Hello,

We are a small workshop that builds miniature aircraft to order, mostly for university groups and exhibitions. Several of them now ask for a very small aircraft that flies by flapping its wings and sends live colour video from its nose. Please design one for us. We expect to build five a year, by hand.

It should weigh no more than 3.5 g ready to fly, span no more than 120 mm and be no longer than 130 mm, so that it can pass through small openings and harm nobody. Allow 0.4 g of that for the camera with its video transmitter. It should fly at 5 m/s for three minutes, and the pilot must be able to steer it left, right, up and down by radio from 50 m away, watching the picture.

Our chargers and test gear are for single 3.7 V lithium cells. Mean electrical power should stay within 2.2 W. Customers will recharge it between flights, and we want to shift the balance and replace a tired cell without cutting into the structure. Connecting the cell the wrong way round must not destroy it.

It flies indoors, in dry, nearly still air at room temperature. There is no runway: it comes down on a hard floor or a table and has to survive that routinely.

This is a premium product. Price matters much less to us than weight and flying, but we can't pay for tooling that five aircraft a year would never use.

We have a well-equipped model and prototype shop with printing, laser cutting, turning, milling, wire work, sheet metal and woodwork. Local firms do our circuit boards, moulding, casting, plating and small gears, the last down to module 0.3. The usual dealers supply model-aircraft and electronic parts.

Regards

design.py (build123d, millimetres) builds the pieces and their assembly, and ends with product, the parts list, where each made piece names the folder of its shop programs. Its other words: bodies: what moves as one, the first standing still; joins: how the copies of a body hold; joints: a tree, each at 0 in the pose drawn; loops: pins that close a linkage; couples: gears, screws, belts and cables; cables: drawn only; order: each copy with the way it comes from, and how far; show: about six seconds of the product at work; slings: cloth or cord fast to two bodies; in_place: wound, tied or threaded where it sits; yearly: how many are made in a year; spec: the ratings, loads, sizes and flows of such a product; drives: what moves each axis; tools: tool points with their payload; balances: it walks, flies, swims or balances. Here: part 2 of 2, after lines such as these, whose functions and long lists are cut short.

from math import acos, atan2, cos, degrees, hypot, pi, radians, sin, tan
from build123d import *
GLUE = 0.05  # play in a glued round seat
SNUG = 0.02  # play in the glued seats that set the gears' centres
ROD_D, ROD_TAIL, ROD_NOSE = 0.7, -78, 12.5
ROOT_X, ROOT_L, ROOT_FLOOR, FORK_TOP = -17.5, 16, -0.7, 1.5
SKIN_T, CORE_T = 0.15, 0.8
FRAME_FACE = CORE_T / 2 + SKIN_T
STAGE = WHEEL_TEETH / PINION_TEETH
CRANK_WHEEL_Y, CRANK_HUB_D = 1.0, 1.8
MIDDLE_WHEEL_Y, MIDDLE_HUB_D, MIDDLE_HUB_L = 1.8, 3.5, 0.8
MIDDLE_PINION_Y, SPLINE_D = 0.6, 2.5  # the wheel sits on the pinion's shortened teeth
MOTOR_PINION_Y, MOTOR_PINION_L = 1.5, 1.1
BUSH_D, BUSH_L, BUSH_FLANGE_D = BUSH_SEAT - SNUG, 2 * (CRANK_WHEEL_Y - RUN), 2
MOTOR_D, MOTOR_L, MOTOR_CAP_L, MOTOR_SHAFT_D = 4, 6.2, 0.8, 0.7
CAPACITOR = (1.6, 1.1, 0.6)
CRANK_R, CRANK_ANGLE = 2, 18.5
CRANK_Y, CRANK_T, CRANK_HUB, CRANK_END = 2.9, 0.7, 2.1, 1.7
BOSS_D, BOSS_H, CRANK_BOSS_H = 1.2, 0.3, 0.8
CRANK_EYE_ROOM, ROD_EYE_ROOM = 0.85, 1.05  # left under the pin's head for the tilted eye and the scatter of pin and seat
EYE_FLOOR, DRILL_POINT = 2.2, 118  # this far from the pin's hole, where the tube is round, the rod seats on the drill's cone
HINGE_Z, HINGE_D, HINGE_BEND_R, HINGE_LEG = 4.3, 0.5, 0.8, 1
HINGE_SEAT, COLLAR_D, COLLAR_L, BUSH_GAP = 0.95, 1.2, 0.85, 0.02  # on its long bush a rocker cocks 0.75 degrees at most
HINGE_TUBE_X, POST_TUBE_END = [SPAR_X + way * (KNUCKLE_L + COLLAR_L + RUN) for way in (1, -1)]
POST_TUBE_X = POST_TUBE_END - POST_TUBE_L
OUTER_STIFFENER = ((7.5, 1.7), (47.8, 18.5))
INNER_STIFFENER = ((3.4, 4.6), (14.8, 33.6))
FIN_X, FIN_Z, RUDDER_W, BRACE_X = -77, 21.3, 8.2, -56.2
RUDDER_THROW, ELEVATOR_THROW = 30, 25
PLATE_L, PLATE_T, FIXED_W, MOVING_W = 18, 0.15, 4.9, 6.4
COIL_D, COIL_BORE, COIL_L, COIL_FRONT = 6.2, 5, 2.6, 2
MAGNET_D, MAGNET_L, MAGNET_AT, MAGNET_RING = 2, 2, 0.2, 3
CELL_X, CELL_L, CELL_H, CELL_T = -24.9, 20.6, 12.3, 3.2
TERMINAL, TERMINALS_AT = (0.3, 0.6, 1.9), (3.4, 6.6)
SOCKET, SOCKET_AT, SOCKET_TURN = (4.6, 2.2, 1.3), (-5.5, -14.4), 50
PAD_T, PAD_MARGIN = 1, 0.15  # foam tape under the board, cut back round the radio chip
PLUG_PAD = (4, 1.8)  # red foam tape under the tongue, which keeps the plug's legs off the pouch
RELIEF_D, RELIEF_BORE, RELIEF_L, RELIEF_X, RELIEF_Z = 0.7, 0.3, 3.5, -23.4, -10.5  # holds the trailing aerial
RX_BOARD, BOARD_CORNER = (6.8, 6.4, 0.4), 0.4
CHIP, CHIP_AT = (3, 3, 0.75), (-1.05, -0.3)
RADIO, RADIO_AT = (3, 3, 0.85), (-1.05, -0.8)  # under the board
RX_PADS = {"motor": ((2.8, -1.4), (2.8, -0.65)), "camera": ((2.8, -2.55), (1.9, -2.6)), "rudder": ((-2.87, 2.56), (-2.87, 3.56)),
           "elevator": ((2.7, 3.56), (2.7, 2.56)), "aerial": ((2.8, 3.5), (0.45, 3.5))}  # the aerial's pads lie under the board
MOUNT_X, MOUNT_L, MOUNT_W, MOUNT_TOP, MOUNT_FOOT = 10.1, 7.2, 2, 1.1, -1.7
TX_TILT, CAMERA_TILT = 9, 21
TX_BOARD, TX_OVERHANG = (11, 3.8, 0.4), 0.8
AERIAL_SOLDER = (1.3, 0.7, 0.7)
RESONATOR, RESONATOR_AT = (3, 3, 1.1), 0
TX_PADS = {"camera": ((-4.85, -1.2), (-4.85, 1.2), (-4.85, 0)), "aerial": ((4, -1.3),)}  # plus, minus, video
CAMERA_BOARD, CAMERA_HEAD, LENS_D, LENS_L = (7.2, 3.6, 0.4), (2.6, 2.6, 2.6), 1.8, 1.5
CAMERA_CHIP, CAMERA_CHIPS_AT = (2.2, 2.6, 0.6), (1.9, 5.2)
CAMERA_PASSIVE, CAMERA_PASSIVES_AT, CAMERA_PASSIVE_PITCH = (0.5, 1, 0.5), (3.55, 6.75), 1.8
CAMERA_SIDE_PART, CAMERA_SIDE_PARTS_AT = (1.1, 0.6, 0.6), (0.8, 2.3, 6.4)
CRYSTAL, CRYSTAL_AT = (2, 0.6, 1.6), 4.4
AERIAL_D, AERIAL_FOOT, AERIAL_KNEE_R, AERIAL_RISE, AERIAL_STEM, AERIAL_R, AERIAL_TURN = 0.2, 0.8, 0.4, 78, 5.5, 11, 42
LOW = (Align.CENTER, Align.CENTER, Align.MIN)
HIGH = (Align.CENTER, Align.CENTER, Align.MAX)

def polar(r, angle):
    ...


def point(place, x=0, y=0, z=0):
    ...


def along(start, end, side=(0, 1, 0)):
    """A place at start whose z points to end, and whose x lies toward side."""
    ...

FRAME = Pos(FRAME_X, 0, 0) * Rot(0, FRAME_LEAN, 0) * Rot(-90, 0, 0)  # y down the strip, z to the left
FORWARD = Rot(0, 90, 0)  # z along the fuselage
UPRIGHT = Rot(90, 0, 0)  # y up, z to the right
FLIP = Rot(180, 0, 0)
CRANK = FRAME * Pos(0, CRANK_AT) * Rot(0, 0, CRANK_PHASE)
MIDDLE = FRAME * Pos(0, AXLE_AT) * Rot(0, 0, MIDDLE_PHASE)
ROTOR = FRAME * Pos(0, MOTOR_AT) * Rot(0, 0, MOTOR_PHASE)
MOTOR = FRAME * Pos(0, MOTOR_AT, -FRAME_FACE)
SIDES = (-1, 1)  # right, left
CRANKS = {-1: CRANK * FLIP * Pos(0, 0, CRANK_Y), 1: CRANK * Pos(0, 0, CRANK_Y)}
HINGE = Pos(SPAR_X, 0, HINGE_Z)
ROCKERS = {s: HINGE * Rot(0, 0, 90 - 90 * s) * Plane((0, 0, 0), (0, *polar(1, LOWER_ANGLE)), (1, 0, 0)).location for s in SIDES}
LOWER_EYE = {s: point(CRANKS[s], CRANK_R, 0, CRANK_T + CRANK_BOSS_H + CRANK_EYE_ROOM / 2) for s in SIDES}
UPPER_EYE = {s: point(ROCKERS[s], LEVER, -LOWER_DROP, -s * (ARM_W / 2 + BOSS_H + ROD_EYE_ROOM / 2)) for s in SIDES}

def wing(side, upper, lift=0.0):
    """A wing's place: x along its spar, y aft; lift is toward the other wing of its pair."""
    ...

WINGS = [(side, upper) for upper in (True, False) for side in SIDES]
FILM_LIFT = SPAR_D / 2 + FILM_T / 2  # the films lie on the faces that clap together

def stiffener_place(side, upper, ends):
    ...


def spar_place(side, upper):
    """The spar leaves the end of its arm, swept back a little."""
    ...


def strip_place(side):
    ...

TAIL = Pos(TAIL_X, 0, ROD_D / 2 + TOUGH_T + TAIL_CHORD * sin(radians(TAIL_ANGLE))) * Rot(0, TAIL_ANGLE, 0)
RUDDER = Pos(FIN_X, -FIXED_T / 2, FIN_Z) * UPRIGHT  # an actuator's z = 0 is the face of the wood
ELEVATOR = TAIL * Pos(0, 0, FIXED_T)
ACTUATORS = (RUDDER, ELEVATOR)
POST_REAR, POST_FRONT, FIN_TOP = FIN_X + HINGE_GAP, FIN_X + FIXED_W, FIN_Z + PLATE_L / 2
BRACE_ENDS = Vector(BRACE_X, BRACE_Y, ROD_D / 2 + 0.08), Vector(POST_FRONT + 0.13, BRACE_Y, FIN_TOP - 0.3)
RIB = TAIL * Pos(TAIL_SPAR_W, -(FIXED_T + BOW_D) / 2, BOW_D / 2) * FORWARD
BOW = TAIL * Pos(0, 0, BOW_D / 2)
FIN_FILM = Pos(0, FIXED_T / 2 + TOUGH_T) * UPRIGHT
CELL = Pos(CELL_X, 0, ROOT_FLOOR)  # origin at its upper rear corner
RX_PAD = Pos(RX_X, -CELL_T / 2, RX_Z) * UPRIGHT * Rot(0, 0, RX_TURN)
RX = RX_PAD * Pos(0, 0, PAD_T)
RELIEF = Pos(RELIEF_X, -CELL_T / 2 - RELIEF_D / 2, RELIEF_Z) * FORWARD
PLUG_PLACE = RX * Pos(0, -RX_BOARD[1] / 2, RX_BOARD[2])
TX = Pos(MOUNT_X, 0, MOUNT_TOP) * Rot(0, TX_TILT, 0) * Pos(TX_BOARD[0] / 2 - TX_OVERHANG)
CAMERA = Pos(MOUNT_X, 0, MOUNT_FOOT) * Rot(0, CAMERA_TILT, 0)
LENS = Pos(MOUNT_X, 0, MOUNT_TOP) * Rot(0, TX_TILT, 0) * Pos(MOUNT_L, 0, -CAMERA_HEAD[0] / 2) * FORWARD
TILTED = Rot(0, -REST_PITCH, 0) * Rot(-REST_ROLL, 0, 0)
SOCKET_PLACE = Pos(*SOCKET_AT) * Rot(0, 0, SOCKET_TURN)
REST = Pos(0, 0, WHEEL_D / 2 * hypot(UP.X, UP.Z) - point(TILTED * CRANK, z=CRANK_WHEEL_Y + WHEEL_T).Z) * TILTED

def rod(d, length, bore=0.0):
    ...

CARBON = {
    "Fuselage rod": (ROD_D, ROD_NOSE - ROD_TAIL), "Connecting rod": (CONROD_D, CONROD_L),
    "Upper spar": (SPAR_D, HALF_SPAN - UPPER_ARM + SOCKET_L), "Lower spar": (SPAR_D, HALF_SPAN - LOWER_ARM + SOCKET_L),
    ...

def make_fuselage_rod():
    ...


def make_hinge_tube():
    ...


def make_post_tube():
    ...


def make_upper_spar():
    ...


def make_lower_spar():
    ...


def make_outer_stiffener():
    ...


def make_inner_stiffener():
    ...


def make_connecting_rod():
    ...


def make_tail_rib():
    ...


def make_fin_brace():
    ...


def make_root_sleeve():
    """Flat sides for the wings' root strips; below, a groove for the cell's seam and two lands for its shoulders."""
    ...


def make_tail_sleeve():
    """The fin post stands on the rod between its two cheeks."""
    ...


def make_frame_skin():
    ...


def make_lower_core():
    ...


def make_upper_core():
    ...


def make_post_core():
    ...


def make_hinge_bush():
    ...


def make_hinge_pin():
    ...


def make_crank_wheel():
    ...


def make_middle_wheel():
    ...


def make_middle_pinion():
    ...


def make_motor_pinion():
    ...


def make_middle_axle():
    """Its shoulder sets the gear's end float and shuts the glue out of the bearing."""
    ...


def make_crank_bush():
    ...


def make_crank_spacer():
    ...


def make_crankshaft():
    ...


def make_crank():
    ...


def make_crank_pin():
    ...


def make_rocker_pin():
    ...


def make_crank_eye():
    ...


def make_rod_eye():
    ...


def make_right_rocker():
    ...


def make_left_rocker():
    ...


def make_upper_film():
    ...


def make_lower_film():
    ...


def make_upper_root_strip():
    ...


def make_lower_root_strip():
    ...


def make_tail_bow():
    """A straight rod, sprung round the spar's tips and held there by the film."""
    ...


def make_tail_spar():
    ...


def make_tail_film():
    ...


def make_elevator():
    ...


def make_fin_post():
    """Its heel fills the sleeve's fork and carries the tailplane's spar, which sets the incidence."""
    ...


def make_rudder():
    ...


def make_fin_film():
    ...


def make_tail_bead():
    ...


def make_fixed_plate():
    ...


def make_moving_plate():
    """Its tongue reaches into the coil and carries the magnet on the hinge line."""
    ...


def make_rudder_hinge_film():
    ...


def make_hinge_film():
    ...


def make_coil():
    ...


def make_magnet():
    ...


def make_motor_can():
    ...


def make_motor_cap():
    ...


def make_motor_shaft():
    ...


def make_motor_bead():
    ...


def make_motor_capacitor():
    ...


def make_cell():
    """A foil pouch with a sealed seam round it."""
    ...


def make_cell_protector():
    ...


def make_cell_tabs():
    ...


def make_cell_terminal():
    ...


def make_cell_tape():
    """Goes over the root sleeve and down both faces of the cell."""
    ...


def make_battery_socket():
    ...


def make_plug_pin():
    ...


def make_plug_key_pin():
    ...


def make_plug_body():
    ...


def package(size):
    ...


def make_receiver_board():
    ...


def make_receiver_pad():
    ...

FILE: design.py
def make_plug_pad():
    with BuildPart() as pad:
        with BuildSketch():
            RectangleRounded(*PLUG_PAD, BOARD_CORNER, align=(Align.CENTER, Align.MAX))
        extrude(amount=PAD_T)
    return pad.part


def make_aerial_sleeve():
    return rod(RELIEF_D, RELIEF_L, RELIEF_BORE)


def make_controller():
    return package(CHIP)


def make_radio_chip():
    return package(RADIO)


# ---------------------------------------------------------------- camera and transmitter
def make_camera_mount():
    """A wedge on the rod's nose: the transmitter lies on it, the camera's board under it, its head in front."""
    top = Vector(0, MOUNT_TOP) + polar(MOUNT_L, -TX_TILT)
    foot = Vector(0, MOUNT_FOOT) + polar(CAMERA_BOARD[0], -CAMERA_TILT)
    corners = [Vector(0, MOUNT_FOOT), foot, top + polar(CAMERA_HEAD[0], -90 - TX_TILT), top, Vector(0, MOUNT_TOP)]
    with BuildPart() as mount:
        with BuildSketch(Plane.XZ):
            Polygon(*corners, align=None)
        extrude(amount=MOUNT_W / 2, both=True)
        with Locations(Plane.YZ):
            Cylinder((ROD_D + GLUE) / 2, ROD_NOSE - MOUNT_X, align=LOW, mode=Mode.SUBTRACT)
    return mount.part


LEDGE_Y = (MOUNT_W + CAMERA_BOARD[1]) / 4  # where the camera's board stands out beside its mount


def make_camera_board():
    with BuildPart() as camera:
        Box(*CAMERA_BOARD, align=(Align.MIN, Align.CENTER, Align.MAX))
        with Locations((0, 0, -CAMERA_BOARD[2])):
            with Locations(*[(x, 0) for x in CAMERA_CHIPS_AT]):
                Box(*CAMERA_CHIP, align=HIGH)
            with Locations(*[(x, 0) for x in CAMERA_PASSIVES_AT]), GridLocations(0, CAMERA_PASSIVE_PITCH, 1, 2):
                Box(*CAMERA_PASSIVE, align=HIGH)
        with Locations(*[(x, -LEDGE_Y) for x in CAMERA_SIDE_PARTS_AT]):
            Box(*CAMERA_SIDE_PART, align=LOW)
    return camera.part


def make_camera_crystal():
    return package(CRYSTAL)


def make_camera_head():
    with BuildPart() as head:
        Box(*CAMERA_HEAD, align=LOW)
        fillet(head.edges().filter_by(Axis.Z), 0.4)
        Cylinder(LENS_D / 2, CAMERA_HEAD[2] + LENS_L, align=LOW)
        with Locations((0, 0, CAMERA_HEAD[2] + LENS_L)):
            CounterSinkHole(0.3, 0.65, 0.4, 110)
    return head.part


def make_transmitter_board():
    with BuildPart() as board:
        with BuildSketch():
            RectangleRounded(TX_BOARD[0], TX_BOARD[1], BOARD_CORNER)
        extrude(amount=TX_BOARD[2])
    return board.part


def make_resonator():
    return package(RESONATOR)


def make_video_aerial():
    with BuildPart() as aerial:
        with BuildLine(Plane.XZ):
            foot = Line((-AERIAL_FOOT, 0), (0, 0))
            knee = JernArc((0, 0), (1, 0), AERIAL_KNEE_R, AERIAL_RISE)
            stem = Line(knee @ 1, knee @ 1 + polar(AERIAL_STEM, AERIAL_RISE))
            JernArc(stem @ 1, polar(1, AERIAL_RISE), AERIAL_R, AERIAL_TURN)
        with BuildSketch(Plane.YZ.offset(-AERIAL_FOOT)):
            Circle(AERIAL_D / 2)
        sweep()
    return aerial.part


def make_aerial_solder():
    """A bead over the aerial's foot and knee."""
    (length, width, height), aerial = AERIAL_SOLDER, make_video_aerial()
    with BuildPart() as bead:
        with BuildSketch():
            SlotOverall(length, width)
        extrude(amount=height)
        fillet(bead.edges().group_by(Axis.Z)[-1], 0.45 * width)
        with Locations((AERIAL_FOOT / 2, 0, AERIAL_D / 2 + SNUG)):
            add(aerial, mode=Mode.SUBTRACT)
        with Locations((-AERIAL_FOOT / 2, 0)):
            Box(length, AERIAL_D + SNUG, AERIAL_D, align=(Align.MIN, Align.CENTER, Align.MIN), mode=Mode.SUBTRACT)
    return bead.part


if __name__ == "__main__":
    frame_skin, crank, crank_eye, rod_eye = make_frame_skin(), make_crank(), make_crank_eye(), make_rod_eye()
    assembly = Compound(children=[
        REST * Pos(ROD_TAIL) * FORWARD * make_fuselage_rod(),  # Fuselage rod-1
        REST * Pos(ROOT_X) * make_root_sleeve(),  # Root sleeve-1
        REST * Pos(ROD_TAIL) * make_tail_sleeve(),  # Tail sleeve-1
        *[REST * FRAME * Pos(0, 0, z) * frame_skin for z in (-FRAME_FACE, CORE_T / 2)],  # Frame skin
        REST * FRAME * Pos(0, 0, -CORE_T / 2) * make_lower_core(),  # Lower core-1
        REST * FRAME * Pos(0, 0, -CORE_T / 2) * make_upper_core(),  # Upper core-1
        REST * Pos(0, CORE_T / 2) * UPRIGHT * make_post_core(),  # Post core-1
        REST * Pos(HINGE_TUBE_X, 0, HINGE_Z) * FORWARD * make_hinge_tube(),  # Hinge tube-1
        REST * Pos(POST_TUBE_X, 0, HINGE_Z) * FORWARD * make_post_tube(),  # Post tube-1
        REST * Pos(POST_TUBE_X, 0, HINGE_Z) * make_hinge_pin(),  # Hinge pin-1
        REST * MOTOR * make_motor_can(),  # Motor can-1
        REST * MOTOR * make_motor_bead(),  # Motor bead-1
        REST * MOTOR * Pos(0, 0, -MOTOR_L) * make_motor_cap(),  # Motor cap-1
        REST * MOTOR * Pos(0, 0.65, -MOTOR_L - MOTOR_CAP_L) * make_motor_capacitor(),  # Motor capacitor-1
        REST * ROTOR * make_motor_shaft(),  # Motor shaft-1
        REST * ROTOR * Pos(0, 0, MOTOR_PINION_Y) * make_motor_pinion(),  # Motor pinion-1
        REST * MIDDLE * Pos(0, 0, -FRAME_FACE) * make_middle_axle(),  # Middle axle-1
        REST * MIDDLE * Pos(0, 0, MIDDLE_PINION_Y) * make_middle_pinion(),  # Middle pinion-1
        REST * MIDDLE * Pos(0, 0, MIDDLE_WHEEL_Y) * make_middle_wheel(),  # Middle wheel-1
        REST * CRANK * Pos(0, 0, -BUSH_L / 2) * make_crank_bush(),  # Crank bush-1
        REST * CRANK * make_crankshaft(),  # Crankshaft-1
        REST * CRANK * Pos(0, 0, CRANK_WHEEL_Y) * make_crank_wheel(),  # Crank wheel-1
        REST * CRANK * Pos(0, 0, -CRANK_Y) * make_crank_spacer(),  # Crank spacer-1
        *[REST * CRANKS[s] * crank for s in SIDES],  # Crank
        *[REST * CRANKS[s] * Pos(CRANK_R, 0, CRANK_T + CRANK_BOSS_H + CRANK_EYE_ROOM) * make_crank_pin() for s in SIDES],  # Crank pin
        *[REST * along(LOWER_EYE[s], UPPER_EYE[s]) * Pos(0, 0, EYE_FLOOR) * make_connecting_rod() for s in SIDES],  # Connecting rod
        *[REST * along(LOWER_EYE[s], UPPER_EYE[s]) * crank_eye for s in SIDES],  # Crank eye
        *[REST * along(UPPER_EYE[s], LOWER_EYE[s], (1, 0, 0)) * rod_eye for s in SIDES],  # Rod eye
        REST * ROCKERS[-1] * make_right_rocker(),  # Right rocker-1
        REST * ROCKERS[1] * make_left_rocker(),  # Left rocker-1
        *[REST * ROCKERS[s] * Pos(0, 0, BUSH_GAP) * make_hinge_bush() for s in SIDES],  # Hinge bush
        *[REST * Pos(UPPER_EYE[s]) * Rot(0, -90, 0) * Pos(0, 0, ROD_EYE_ROOM / 2) * make_rocker_pin() for s in SIDES],  # Rocker pin
        *[REST * spar_place(s, True) * make_upper_spar() for s in SIDES],  # Upper spar
        *[REST * spar_place(s, False) * make_lower_spar() for s in SIDES],  # Lower spar
        *[REST * wing(s, True, FILM_LIFT) * make_upper_film() for s in SIDES],  # Upper film
        *[REST * wing(s, False, FILM_LIFT) * make_lower_film() for s in SIDES],  # Lower film
        *[REST * stiffener_place(*w, OUTER_STIFFENER) * make_outer_stiffener() for w in WINGS],  # Outer stiffener
        *[REST * stiffener_place(*w, INNER_STIFFENER) * make_inner_stiffener() for w in WINGS],  # Inner stiffener
        *[REST * strip_place(s) * make_upper_root_strip() for s in SIDES],  # Upper root strip
        *[REST * strip_place(s) * make_lower_root_strip() for s in SIDES],  # Lower root strip
        REST * RUDDER * make_fin_post(),  # Fin post-1
        REST * RUDDER * make_rudder(),  # Rudder-1
        REST * along(*BRACE_ENDS) * make_fin_brace(),  # Fin brace-1
        REST * FIN_FILM * make_fin_film(),  # Fin film-1
        REST * TAIL * make_tail_spar(),  # Tail spar-1
        REST * TAIL * make_tail_film(),  # Tail film-1
        REST * BOW * make_tail_bow(),  # Tail bow-1
        REST * RIB * make_tail_rib(),  # Tail rib-1
        REST * make_tail_bead(),  # Tail bead-1
        REST * ELEVATOR * make_elevator(),  # Elevator-1
        *[REST * place * make_fixed_plate() for place in ACTUATORS],  # Fixed plate
        *[REST * place * make_moving_plate() for place in ACTUATORS],  # Moving plate
        REST * RUDDER * Pos(0, 0, PLATE_T) * make_rudder_hinge_film(),  # Rudder hinge film-1
        REST * ELEVATOR * Pos(0, 0, PLATE_T) * make_hinge_film(),  # Hinge film-1
        *[REST * place * Pos(COIL_FRONT, 0, PLATE_T / 2) * FORWARD * make_coil() for place in ACTUATORS],  # Coil
        *[REST * place * Pos(MAGNET_AT, 0, PLATE_T / 2) * make_magnet() for place in ACTUATORS],  # Magnet
        REST * CELL * make_cell(),  # Cell-1
        REST * CELL * make_cell_tabs(),  # Cell tabs-1
        REST * CELL * make_cell_protector(),  # Cell protector-1
        *[REST * CELL * Pos(CELL_L, 0, -down) * make_cell_terminal() for down in TERMINALS_AT],  # Cell terminal
        REST * Pos(ROOT_X) * make_cell_tape(),  # Cell tape-1
        SOCKET_PLACE * make_battery_socket(),  # Battery socket-1
        REST * RX_PAD * make_receiver_pad(),  # Receiver pad-1
        REST * RX_PAD * Pos(0, -RX_BOARD[1] / 2) * make_plug_pad(),  # Plug pad-1
        REST * RELIEF * make_aerial_sleeve(),  # Aerial sleeve-1
        REST * RX * make_receiver_board(),  # Receiver board-1
        REST * RX * Pos(*CHIP_AT, RX_BOARD[2]) * make_controller(),  # Controller-1
        REST * RX * Pos(*RADIO_AT) * FLIP * make_radio_chip(),  # Radio chip-1
        REST * PLUG_PLACE * make_plug_body(),  # Plug body-1
        REST * PLUG_PLACE * make_plug_pin(),  # Plug pin-1
        REST * PLUG_PLACE * make_plug_key_pin(),  # Plug key pin-1
        REST * Pos(MOUNT_X) * make_camera_mount(),  # Camera mount-1
        REST * CAMERA * make_camera_board(),  # Camera board-1
        REST * CAMERA * Pos(CRYSTAL_AT, -LEDGE_Y) * make_camera_crystal(),  # Camera crystal-1
        REST * LENS * make_camera_head(),  # Camera head-1
        REST * TX * make_transmitter_board(),  # Transmitter board-1
        REST * TX * Pos(RESONATOR_AT, 0, TX_BOARD[2]) * make_resonator(),  # Resonator-1
        REST * TX * Pos(*TX_PADS["aerial"][0], TX_BOARD[2] + AERIAL_D / 2) * Pos(AERIAL_FOOT / 2) * make_video_aerial(),  # Video aerial-1
        REST * TX * Pos(*TX_PADS["aerial"][0], TX_BOARD[2]) * make_aerial_solder(),  # Aerial solder-1
    ])


# ---------------------------------------------------------------- the product
def world(p):
    return [round(v, 4) for v in point(REST, *p)]


def way(x, y, z):
    return [round(v, 6) for v in point(TILTED, x, y, z)]


def made(name, material, finish, **more):
    return {name: {"folder": name.lower().replace(" ", "_"), "material": material, "finish": finish, **more}}


def bought(name, what, material, finish, grams):
    return {name: {"bought": what, "material": material, "finish": finish, "grams": grams}}


def carbon(name, d, length, bore=0):
    """The shop has no carbon and no other stock is as stiff for its weight, so the pultruder supplies it cut to length."""
    section = f"tube {d:g} x {bore:g}" if bore else f"rod {d:g}"
    grams = round(CARBON_DENSITY * pi / 4 * (d**2 - bore**2) * length, 4)
    return bought(name, f"pultruded carbon fibre {section}, {length:g} long", "carbon fibre", BLACK, grams)


CARBON_DENSITY = 0.00155  # g a cubic mm
CARBON_SHEET = "phenolic laminate"
BALSA = "cedar"
BLACK, PALE, MILKY, ORANGE = "#17171a plastic", "#ddd3b8 plastic", "#e6e6de plastic", "#d2500f plastic"
MOTOR_NAME = "coreless motor 4 x 7, shaft 0.7 with knurled end, 3.7 V, 4.5 ohm, 0.33 A at 45000 rpm and 0.1 mN m"
CELL_NAME = "lithium polymer pouch cell 3.7 V, 30 mAh, 20 C, with lead and protection board (2.8 V, 1.5 A)"
CAMERA_NAME = "CMOS colour camera module 2.8 V, 25 mA, composite video, with lens"
PLUG_NAME = "polarised micro plug, angled, for through holes, 2 poles, 1 mm pitch, 1 A"
ACTUATOR_NAME = "magnetic actuator, 50 ohm air coil 6.2 x 2.6 of 400 turns with its 2 x 2 N52 magnet, 0.56 mN m/A, 3.7 V"

PIECES = {}
for name, sizes in CARBON.items():
    PIECES |= carbon(name, *sizes)
for name in ("Frame skin", "Fixed plate", "Moving plate"):
    PIECES |= made(name, CARBON_SHEET, BLACK)
for name in ("Lower core", "Upper core", "Post core", "Fin post", "Rudder", "Tail spar", "Elevator"):
    PIECES |= made(name, BALSA, PALE)
for name in ("Upper film", "Lower film", "Upper root strip", "Lower root strip", "Fin film", "Tail film", "Hinge film", "Rudder hinge film", "Cell tape"):
    PIECES |= made(name, "PET", "clear", flexible=True)
for name, material in (("Motor pinion", "PA6"), ("Middle pinion", "PA6"), ("Middle wheel", "acetal (POM)"), ("Crank wheel", "acetal (POM)")):
    PIECES |= made(name, material, MILKY)
for name in ("Hinge pin", "Crank pin", "Rocker pin"):
    PIECES |= made(name, "stainless steel 304", "steel")
PIECES |= {
    **made("Middle axle", "brass C360", "brass"), **made("Crank bush", "brass C360", "brass"),
    **made("Crank eye", "brass C260", "brass"), **made("Rod eye", "brass C260", "brass"),
    **made("Crankshaft", "stainless spring steel 301", "steel"),
    **made("Receiver pad", "foam", "#8f9092 plastic"), **made("Plug pad", "foam", "#8c1c14 plastic"), **made("Aerial sleeve", "PVC", "clear"),
    **made("Root sleeve", "resin", BLACK), **made("Tail sleeve", "resin", BLACK), **made("Hinge bush", "PA6", BLACK),
    **made("Crank", "resin", "clear"), **made("Crank spacer", "acrylic", "clear"),
    **made("Right rocker", "resin", ORANGE), **made("Left rocker", "resin", ORANGE),
    **made("Camera mount", "resin", "#6e6a5c plastic"), **made("Video aerial", "copper", "copper"),
    **made("Receiver board", "FR4", "black plastic"), **made("Transmitter board", "FR4", "#2f6b50 plastic"),
    **bought("Tail bead", "epoxy resin, one drop", "resin", "clear", 0.005),
    **bought("Motor bead", "epoxy resin for 150 C, one drop", "resin", "clear", 0.003),
    **bought("Aerial solder", "tin solder, one drop", "tin", "tin", 0.003),
    **bought("Motor can", MOTOR_NAME, "steel, nickel plated", "nickel", 0.39),
    **bought("Motor cap", MOTOR_NAME, "PC", "#d5d5d2 plastic", 0.02),
    **bought("Motor shaft", MOTOR_NAME, "stainless steel", "steel", 0.04),
    **bought("Motor capacitor", "ceramic capacitor 100 nF 16 V", "ceramic", "#9a6a3a plastic", 0.005),
    **bought("Coil", ACTUATOR_NAME, "copper", "copper", 0.17),
    **bought("Magnet", ACTUATOR_NAME, "neodymium, nickel plated", "nickel", 0.047),
    **bought("Cell", CELL_NAME, "aluminium foil", "aluminium", 0.92),
    **bought("Cell tabs", CELL_NAME, "paper tape", "#b3a884 plastic", 0.05),
    **bought("Cell protector", CELL_NAME, "FR4", "#8a5a2c plastic", 0.04),
    **bought("Cell terminal", CELL_NAME, "nickel", "nickel", 0.002),
    **bought("Battery socket", "polarised micro socket, 2 poles, 1 mm pitch, 1 A", "PA6", "#8c1c14 plastic", 0.03),
    **bought("Plug body", PLUG_NAME, "PA6", "black plastic", 0.006),
    **bought("Plug pin", PLUG_NAME, "brass", "gold", 0.004),
    **bought("Plug key pin", PLUG_NAME, "brass", "gold", 0.006),
    **bought("Controller", "microcontroller PIC16F1503, QFN-16 3 x 3", "epoxy", "#55564f plastic", 0.02),
    **bought("Radio chip", "868 MHz radio receiver Si4355, QFN-20 3 x 3", "epoxy", "black plastic", 0.02),
    **bought("Resonator", "SAW resonator 916 MHz, 3 x 3", "ceramic", "#3b4048 plastic", 0.03),
    **bought("Camera board", CAMERA_NAME, "FR4", "#4a4234 plastic", 0.14),
    **bought("Camera crystal", CAMERA_NAME, "ceramic", "brass", 0.005),
    **bought("Camera head", CAMERA_NAME, "PC", "black plastic", 0.09),
}


def wing_copies(number):
    """The copies of one wing: right upper, left upper, right lower, left lower."""
    kind, copy = ("Upper", number) if number < 3 else ("Lower", number - 2)
    return [f"{kind} spar-{copy}", f"{kind} film-{copy}", f"Outer stiffener-{number}", f"Inner stiffener-{number}"]


def hinge(name, moves, at, axis, **more):
    return {"name": name, "type": "hinge", "on": "fuselage", "moves": moves, "at": world(at), "axis": axis, **more}


def glued(first, *others):
    return [[first, other, "glue"] for other in others]


def put(copies, direction=None, travel=10):
    step = {"put": copies if isinstance(copies, list) else [copies]}
    return {**step, "from": [round(v, 6) for v in point(TILTED, *direction)], "travel": travel} if direction else step


def group(name, steps, direction, travel):
    return [{"group": name, "steps": steps}, put(f"@{name}", direction, travel)]


def axis_of(place, x, y, z):
    return tuple(point(place, x, y, z) - place.position)


def actuator_steps(n, place, flap):
    """The flap takes its plate and magnet, the coil goes over the magnet, and the straps hinge the two plates."""
    ahead, out, under = axis_of(place, 1, 0, 0), axis_of(place, 0, 0, 1), axis_of(place, 0, 0, -1)
    return [put(f"Moving plate-{n}"), put(f"Magnet-{n}", out, 3), put(flap, under, 3), put(f"Coil-{n}", ahead, 6), put(f"Fixed plate-{n}", ahead, 6),
            put(STRAPS[n], out, 5)]

def wing_steps(n):
    spar, film, *stiffeners = wing_copies(n)
    side, upper = WINGS[n - 1]
    face = axis_of(wing(side, upper), 0, 0, side if upper else -side)
    steps = group(f"wing {n}", [put(film), put([spar, *stiffeners], face, 3)], axis_of(spar_place(side, upper), 0, 0, 1), 12)
    return [*steps, put(film.replace("film", "root strip"), (0, side, 0), 12)]


def conrod_steps(n, side):
    """The rod bottoms on both drilled floors. It is lapped until the eyes drop over the two pins of a jig, EYE_CENTRES apart within 0.02
    and set as on the craft, and is glued there. The eyes are oiled once the pins' glue has set; a hot iron on a pin's head frees it again."""
    up = tuple((UPPER_EYE[side] - LOWER_EYE[side]).normalized())
    steps = [put(f"Connecting rod-{n}"), put(f"Crank eye-{n}", [-v for v in up], 4), put(f"Rod eye-{n}", up, 4)]
    return [*group(f"{HAND[side]} connecting rod", steps, (0, side, 0), 10), put(f"Crank pin-{n}", (0, side, 0), 4), put(f"Rocker pin-{n}", AFT, 5)]


def cable(d, finish, points):
    """A wire on the fuselage through these points."""
    points = [Vector(p) for p in points]
    ways = [(after - before).normalized() for before, after in zip([points[0], *points], [*points[1:], points[-1]])]
    return {"d": d, "finish": finish, "through": [["fuselage", world(p), way(*w)] for p, w in zip(points, ways)]}


def wound(route, radius, pitch, phase, a_turn=4):
    """Points that wind round a route."""
    path = Edge.make_spline([Vector(p) for p in route])
    count = round(a_turn * path.length / pitch)
    return [point(along(path @ (k / count), path @ (k / count) + path % (k / count), (0.3, 1, 0.3)), *polar(radius, phase + 360 * k / a_turn)) for k in range(count + 1)]


def on_receiver(*places):
    return [point(RX, *p) for p in places]


def pad(name, n):
    return point(RX, *RX_PADS[name][n], -0.08 if name == "aerial" else RX_BOARD[2] + 0.08)


def twisted_pair(d, name, route, ends):
    return [cable(d, "copper", [pad(name, n), *wound(route, 0.55 * d, 3, 180 * n), ends[n]]) for n in (0, 1)]


def coil_wire(name, n, phase, last):
    turns = wound([(ROOT_X - ROOT_L / 2 - 2.5, 0, 0), (BRACE_X + 4, 0, 0)], ROD_D / 2 + 0.08, 4, phase + 25 * n, a_turn=6)
    turns = [turns[0] + (0.9, -0.25, 0), *turns, turns[-1] + (-0.9, -0.25, 0)]
    over_cell = [*[p + (0, -0.1 * n, 0) for p in OFF_BOARD[name][n]], (CELL_X + 1.5, -1.9, -1.6 - 0.2 * n), (ROOT_X - ROOT_L / 2 - 0.8, -1, -0.6)]
    return cable(0.05, "copper", [pad(name, n), *over_cell, *turns, *[Vector(p) + (0.12 * n, 0, 0.12 * n) for p in last]])


def battery_lead(side, finish):
    end = REST.inverse() * SOCKET_PLACE * Pos(SOCKET[0] / 2, side * 0.3, SOCKET[2] / 2)
    tab, y = point(CELL, CELL_L + TERMINAL[0] / 2, 0, -TERMINALS_AT[side < 0] - TERMINAL[2] / 2), 0.27 * side
    return cable(0.5, finish, [tab, (tab.X + 0.3, y + 0.2 * (side > 0), tab.Z - 1.4), (tab.X + 0.3, y - 0.3, -13), (-3.8, y - 3, -16.4), (-5.3, y - 5.6, -19.2), point(end, 2), point(end)])


MOTOR_ROUTE = [(-7.8, -3.4, -7.2), (-5.6, -3.2, -6), (-2.5, -2.3, -3.7), (0.1, -1.3, -0.9), (2.5, -1, 0), (5.6, -1.2, -0.3), (7.7, -2.2, -0.9), (8.1, -3.6, -2.3), (7.6, -5.5, -4.2), (6.9, -7, -5), (5.9, -7.9, -5.1)]
CAMERA_ROUTE = [(-7.6, -3.5, -7.9), (-5.9, -3.6, -5.6), (-5.9, -1.9, -1.5), (-4.6, -0.8, 0.4), (-3.2, 0.3, 0.75), (-1.5, 0.95, 0.3), (3, 0.9, 0), (7, 0.9, -0.5), (8.6, 0.9, -1.7)]
OFF_BOARD = {"rudder": [[pad("rudder", n) + (-1.5, 0.1, 1.2)] for n in (0, 1)],
             "elevator": [on_receiver(first, (2.3, 4.7, 0.5), (-1, 5.5, -0.3)) for first in ((2.9, 4.1, 0.7), (3.4, 3.6, 0.7))]}
TO_RUDDER = [(BRACE_X + 1.5, -1.1, 0.9), (BRACE_X - 2.5, -0.9, 2.2), (POST_FRONT + 0.4, -0.7, FIN_Z - 9.5), (POST_FRONT - 1.8, -0.6, FIN_Z - 5), point(RUDDER, COIL_FRONT - 0.5, -COIL_D / 2 - 0.1, 0.5)]
TO_ELEVATOR = [(BRACE_X + 1.5, -1.1, -0.4), (BRACE_X - 3, -0.9, -0.4), (-66, -0.55, -0.1), (-71.6, -0.95, 0.1), (-78, -0.95, 0.9), point(ELEVATOR, COIL_FRONT - 0.5, -0.4, -COIL_D / 2 - 0.1)]
TRAILING_AERIAL = [*on_receiver((2.7, 4.2, -0.1), (1.5, 4.5, -0.6), (-3.5, 4.3, -0.8)), *[point(RELIEF, z=z) for z in (RELIEF_L + 1, RELIEF_L + 0.4, RELIEF_L / 2, -0.6, -1.5)], (-29.4, -7, -9.9), (-35.6, -13, -9.1), (-41.2, -22, -9.6), (-46.9, -29, -8.5), (-48.3, -34, -8.4), (-50.2, -37, -7.4)]
LEADING_AERIAL = [*on_receiver((0.7, 4.2, -0.1), (3, 4.6, -0.1)), (-9, -2.5, -2.3), (-6.8, -0.8, 0.5), (-5, 0.6, 0.9), (-1, 0.75, 0.6), (1.7, 0.7, 0.45), (4.5, 0.8, 0.7), (8.6, 1.5, 3.5), (11.7, 2.2, 3.3), (15.6, 2.4, 1), (21.2, 2.2, -2.2), (23.6, 2, -3.9), (23.4, 2, -5)]
AHEAD, AFT, LEFT, RIGHT, ABOVE, BELOW = (1, 0, 0), (-1, 0, 0), (0, 1, 0), (0, -1, 0), (0, 0, 1), (0, 0, -1)
X, Y, Z = way(1, 0, 0), way(0, 1, 0), way(0, 0, 1)
HAND = {-1: "right", 1: "left"}
STRAPS = {1: "Rudder hinge film-1", 2: "Hinge film-1"}

product = {
    "name": "Flapping-wing air vehicle",
    "yearly": 5,
    "pieces": PIECES,
    "bodies": {
        "fuselage": ["Fuselage rod-1"],
        "rotor": ["Motor shaft-1", "Motor pinion-1"],
        "middle gear": ["Middle pinion-1", "Middle wheel-1"],
        "crank": ["Crankshaft-1", "Crank wheel-1", "Crank spacer-1", "Crank-1", "Crank-2", "Crank pin-1", "Crank pin-2"],
        "right rod": ["Connecting rod-1", "Crank eye-1", "Rod eye-1"],
        "left rod": ["Connecting rod-2", "Crank eye-2", "Rod eye-2"],
        "right rocker": ["Right rocker-1", "Hinge bush-1", "Rocker pin-1", *wing_copies(3), *wing_copies(2)],
        "left rocker": ["Left rocker-1", "Hinge bush-2", "Rocker pin-2", *wing_copies(4), *wing_copies(1)],
        "rudder": ["Rudder-1", "Moving plate-1", "Magnet-1"],
        "elevator": ["Elevator-1", "Moving plate-2", "Magnet-2"],
    },
    "joins": [
        *glued("Fuselage rod-1", "Root sleeve-1", "Tail sleeve-1", "Upper core-1", "Post core-1", "Camera mount-1"),
        *glued("Tail bead-1", "Fuselage rod-1", "Fin brace-1", "Tail bow-1"),
        *[j for n in (1, 2) for j in glued(f"Frame skin-{n}", "Fuselage rod-1", "Lower core-1", "Upper core-1", "Post core-1", "Hinge tube-1", "Post tube-1")],
        *glued("Lower core-1", "Middle axle-1", "Crank bush-1"),
        # The hinge pin goes in dry. One dot of thick glue at its bend, 4.5 ahead of the bushes, keeps it, and is cut to change a rocker.
        *glued("Hinge pin-1", "Hinge tube-1"),
        *glued("Frame skin-1", "Motor can-1"), *glued("Motor bead-1", "Frame skin-1", "Motor can-1"),
        ["Motor capacitor-1", "Motor cap-1", "solder"],
        ["Motor pinion-1", "Motor shaft-1", "press"], ["Middle wheel-1", "Middle pinion-1", "press"], ["Crank wheel-1", "Crankshaft-1", "press"],
        *glued("Crankshaft-1", "Crank-1", "Crank-2", "Crank spacer-1"),
        *[j for n in (1, 2) for j in glued(f"Crank-{n}", f"Crank pin-{n}") + glued(f"Connecting rod-{n}", f"Crank eye-{n}", f"Rod eye-{n}")
          + glued(("Right rocker-1", "Left rocker-1")[n - 1], f"Hinge bush-{n}", f"Rocker pin-{n}", f"Lower spar-{n}", f"Upper spar-{3 - n}")],
        *[j for spar, film, *stiffeners in map(wing_copies, (1, 2, 3, 4)) for j in glued(film, spar, *stiffeners)],
        *[j for n in (1, 2) for j in glued(f"Upper root strip-{n}", "Root sleeve-1", f"Upper film-{n}")
          + glued(f"Lower root strip-{n}", f"Upper root strip-{n}", f"Lower film-{n}")],
        *glued("Fin post-1", "Tail sleeve-1", "Tail spar-1", "Tail rib-1", "Fin film-1", "Fixed plate-1", "Coil-1"),
        *glued("Fin film-1", "Fin brace-1"),
        *glued("Tail film-1", "Tail spar-1", "Tail bow-1", "Tail rib-1"),
        *glued("Tail spar-1", "Tail bow-1", "Fixed plate-2", "Coil-2"),
        *glued("Moving plate-1", "Rudder-1", "Magnet-1"), *glued("Moving plate-2", "Elevator-1", "Magnet-2"),
        *[j for n in (1, 2) for j in glued(STRAPS[n], f"Fixed plate-{n}", f"Moving plate-{n}")],
        *glued("Cell tabs-1", "Cell-1", "Cell protector-1"), *[["Cell protector-1", f"Cell terminal-{n}", "solder"] for n in (1, 2)],
        # Rubber cement, tape, pad and sleeve peel off, so that the cell can be slid along its groove for balance, or changed
        *glued("Cell-1", "Root sleeve-1", "Cell tape-1", "Receiver pad-1", "Plug pad-1", "Aerial sleeve-1"), *glued("Cell tape-1", "Root sleeve-1"),
        *glued("Receiver board-1", "Receiver pad-1", "Plug pad-1", "Plug body-1"),
        *[["Receiver board-1", other, "solder"] for other in ("Controller-1", "Radio chip-1", "Plug pin-1", "Plug key pin-1")],
        *glued("Camera mount-1", "Camera board-1", "Camera head-1", "Transmitter board-1"), ["Camera board-1", "Camera crystal-1", "solder"],
        *[["Transmitter board-1", other, "solder"] for other in ("Resonator-1", "Video aerial-1", "Aerial solder-1")], ["Video aerial-1", "Aerial solder-1", "solder"],
    ],
    "joints": [
        hinge("crank", "crank", point(CRANK), Y),
        hinge("middle gear", "middle gear", point(MIDDLE), Y),
        hinge("motor", "rotor", point(ROTOR), Y),
        *[hinge(f"{HAND[s]} rocker", f"{HAND[s]} rocker", point(HINGE), way(s, 0, 0)) for s in SIDES],
        *[{"name": f"{HAND[s]} rod", "type": "ball", "on": f"{HAND[s]} rocker", "moves": f"{HAND[s]} rod", "at": world(UPPER_EYE[s]), "axis": way(*(UPPER_EYE[s] - LOWER_EYE[s]).normalized())} for s in SIDES],
        hinge("rudder", "rudder", point(RUDDER, z=PLATE_T), Z, range=[-RUDDER_THROW, RUDDER_THROW], flexes=STRAPS[1]),
        hinge("elevator", "elevator", point(ELEVATOR, z=PLATE_T), Y, range=[-ELEVATOR_THROW, ELEVATOR_THROW], flexes=STRAPS[2]),
    ],
    "loops": [{"between": [f"{HAND[s]} rod", "crank"], "type": "ball", "at": world(LOWER_EYE[s]), "axis": Y} for s in SIDES],
    "couples": [
        {"follows": "middle gear", "drive": "crank", "ratio": -STAGE, "between": ["Middle pinion-1", "Crank wheel-1"]},
        {"follows": "motor", "drive": "middle gear", "ratio": -STAGE, "between": ["Motor pinion-1", "Middle wheel-1"]},
    ],
    "slings": [[f"{kind} root strip-{n}", "fuselage", f"{HAND[s if kind == 'Lower' else -s]} rocker"] for kind in ("Upper", "Lower") for n, s in enumerate(SIDES, 1)],
    # Flapping at 30 beats a second asks about 0.5 mN m at its peak, friction apart; the crank's peak is the motor's stall behind the supply's 1.45 ohm.
    # A warm coil takes 57 mA from the loaded cell's 3.3 V, and 52 from 3.0, at which it is rated. Against straps and air 57 mA turns the rudder
    # 34 degrees in still air, 30 at 2.5 m/s and 22 at 5, and raises the elevator 26, 22 and 15; without current it hangs 1.4 degrees at rest.
    "drives": [
        {"joint": "crank", "by": ["Motor can-1", "Motor shaft-1"], "rated": 0.002, "peak": 0.004, "speed": 10800},
        {"joint": "rudder", "by": ["Coil-1", "Magnet-1"], "rated": 2.9e-5, "peak": 3.3e-5, "speed": 600},
        {"joint": "elevator", "by": ["Coil-2", "Magnet-2"], "rated": 2.9e-5, "peak": 3.3e-5, "speed": 600},
    ],
    "tools": [{"on": "Camera mount-1", "at": world(point(LENS)), "payload_kg": 0.0004}],
    "balances": True,
    # Cell rail, 3.7 V and 0.6 A at most in flight: through the protector (1.5 A, 2.8 V), the keyed plug, which is the only switch,
    # and Q2, which blocks a cell that is wired the wrong way round.
    #   Motor: Q1 with its flywheel diode, over the 0.15 twisted pair. The rated torque takes 0.33 A, which warms the winding by 68 K.
    #   Stall: it draws only 0.45 to 0.7 A, so it is found by back-EMF. On R3 and R4 the controller reads the cell while the motor rests, and
    #   1.46 V less between pulses at 30 beats a second. Under 1 V less for 0.2 s (21 beats; the throttle starts at 23, and the cell falls 0.8 V
    #   in a flight) it cuts Q1 until the throttle is closed, when the motor has gained 2 K.
    #   Overload: it sums duty x current squared from shunt R2 over the motor's 22 s, and throttles back at 0.35 A rms, which is 80 K or 105 C.
    #   Coils: bridges U4 and U5 (1 ohm, 1.7 A peak), chopped to 60 mA each at most, over the 0.05 wires on the rod.
    # 2.8 V rail, 45 mA of 300, from regulator U3, which keeps the chopping out of video and radio.
    #   Controller and radio, 13 mA.
    #   Camera and transmitter, 32 mA, over the 0.1 twisted pair and three links.
    # No brake, encoder, fan or stop button. The controller also cuts the motor on loss of signal; its program is not part of this design.
    "cables": [
        battery_lead(-1, "black rubber"), battery_lead(1, "#b3261a plastic"),
        *twisted_pair(0.15, "motor", MOTOR_ROUTE, [point(MOTOR, x * CAPACITOR[0] / 2, 1.2, -MOTOR_L - MOTOR_CAP_L - 0.2) for x in SIDES]),
        *twisted_pair(0.1, "camera", CAMERA_ROUTE, [point(CAMERA, -0.05, y, -0.2) for y in (0.5, 0.9)]),
        *[cable(0.12, "tin", [point(CAMERA, -0.05, y or -0.7, -0.15), (MOUNT_X - 0.9, y or -0.7, -0.6), point(TX, x - 0.95, y or -0.5, 0.2), point(TX, x - 0.55, y, 0.7),
                                point(TX, x, y, TX_BOARD[2] + 0.06)]) for x, y in TX_PADS["camera"]],
        *[coil_wire("rudder", n, 180, TO_RUDDER) for n in (0, 1)], *[coil_wire("elevator", n, 240, TO_ELEVATOR) for n in (0, 1)],
        cable(0.08, "copper", [pad("aerial", 0), *TRAILING_AERIAL]), cable(0.06, "copper", [pad("aerial", 1), *LEADING_AERIAL]),
    ],
    "order": [
        # The frame is laid up on the crank bush and on a drill shank in the axle's seat, its two tubes on a length of the hinge pin's wire
        put("Crank bush-1"),
        *[put(copy, RIGHT) for copy in ("Frame skin-2", "Lower core-1", "Fuselage rod-1", "Upper core-1", "Post core-1", "Hinge tube-1", "Post tube-1", "Frame skin-1")],
        put("Root sleeve-1", BELOW, 3), put("Tail sleeve-1", AFT, 8),
        put(["Motor can-1", "Motor cap-1", "Motor shaft-1"], RIGHT), {"put": ["Motor bead-1"], "in_place": "poured"},
        put("Motor capacitor-1", RIGHT), put("Motor pinion-1", LEFT),
        *group("crank gear", [put("Crankshaft-1"), put("Crank wheel-1", LEFT)], LEFT, 10),
        *group("middle gear", [put("Middle pinion-1"), put("Middle wheel-1", LEFT)], LEFT, 10),
        # Once the glue of axle and cranks has set, the crank bush and the middle gear's bore take a drop of synthetic clock oil at each end, renewed every 50 flights
        put("Middle axle-1", LEFT), put("Crank spacer-1", RIGHT), put("Crank-1", RIGHT), put("Crank-2", LEFT),
        *group("rockers", [put("Right rocker-1"), put("Hinge bush-1", AFT, 3), put("Left rocker-1", AHEAD), put("Hinge bush-2", AHEAD, 3)], ABOVE, 10),
        put("Hinge pin-1", AHEAD, 12),
        *conrod_steps(1, -1), *conrod_steps(2, 1),
        put("Fin post-1", ABOVE, 3),
        *group("tailplane", [*actuator_steps(2, ELEVATOR, "Elevator-1"), put("Tail spar-1", axis_of(TAIL, 1, 0, 0), 8), put("Tail film-1", axis_of(TAIL, 0, 0, -1), 5),
                             put("Tail bow-1", axis_of(TAIL, 1, 0, 0), 5), put("Tail rib-1", axis_of(TAIL, 0, 0, 1), 5)], ABOVE, 35),
        *group("rudder", actuator_steps(1, RUDDER, "Rudder-1"), AFT, 8),
        put("Fin brace-1", RIGHT), put("Fin film-1", LEFT), {"put": ["Tail bead-1"], "in_place": "poured"},
        put(["Cell-1", "Cell tabs-1", "Cell protector-1", "Cell terminal-1", "Cell terminal-2"], BELOW), put("Cell tape-1", ABOVE), put(["Receiver pad-1", "Aerial sleeve-1"], RIGHT),
        put("Plug pad-1", RIGHT),
        *group("receiver", [put("Receiver board-1"), put("Controller-1", RIGHT), put("Radio chip-1", LEFT), put(["Plug body-1", "Plug pin-1", "Plug key pin-1"], RIGHT)], RIGHT, 10),
        put("Battery socket-1", ABOVE, 3),
        *group("camera", [put("Camera mount-1"), put(["Camera board-1", "Camera crystal-1", "Camera head-1"], axis_of(CAMERA, 1, 0, 0)), put("Transmitter board-1", ABOVE),
                          put("Resonator-1", ABOVE), *group("tinned aerial", [put("Video aerial-1"), put("Aerial solder-1", axis_of(TX, -1, 0, 0), 2)], ABOVE, 10)], AHEAD, 6),
        *[step for n in (1, 2, 3, 4) for step in wing_steps(n)],
    ],
    "show": [
        {"move": {"crank": 720}, "seconds": 2, "steady": True},
        {"move": {"crank": 1260, "rudder": RUDDER_THROW, "elevator": ELEVATOR_THROW}, "seconds": 1.5, "steady": True},
        {"move": {"crank": 1800, "rudder": -RUDDER_THROW, "elevator": 0}, "seconds": 1.5, "steady": True},
        {"move": {"crank": 2160, "rudder": 0}, "seconds": 1, "steady": True},
    ],
    "spec": {
        "grams": 3.4, "volts": 3.7, "watts": 2.2, "run_hours": 0.05,
        # The motor's stall torque at the crank on a stiff supply, and air and inertia on a wing at 30 beats a second
        "loads": [{"joint": "crank", "newton_metres": 0.005},
                  *[{"on": f"{kind} spar-1", "newtons": 0.03, "way": way(*axis_of(wing(-1, kind == "Upper"), 0, 0, 1))} for kind in ("Upper", "Lower")]],
    },
}
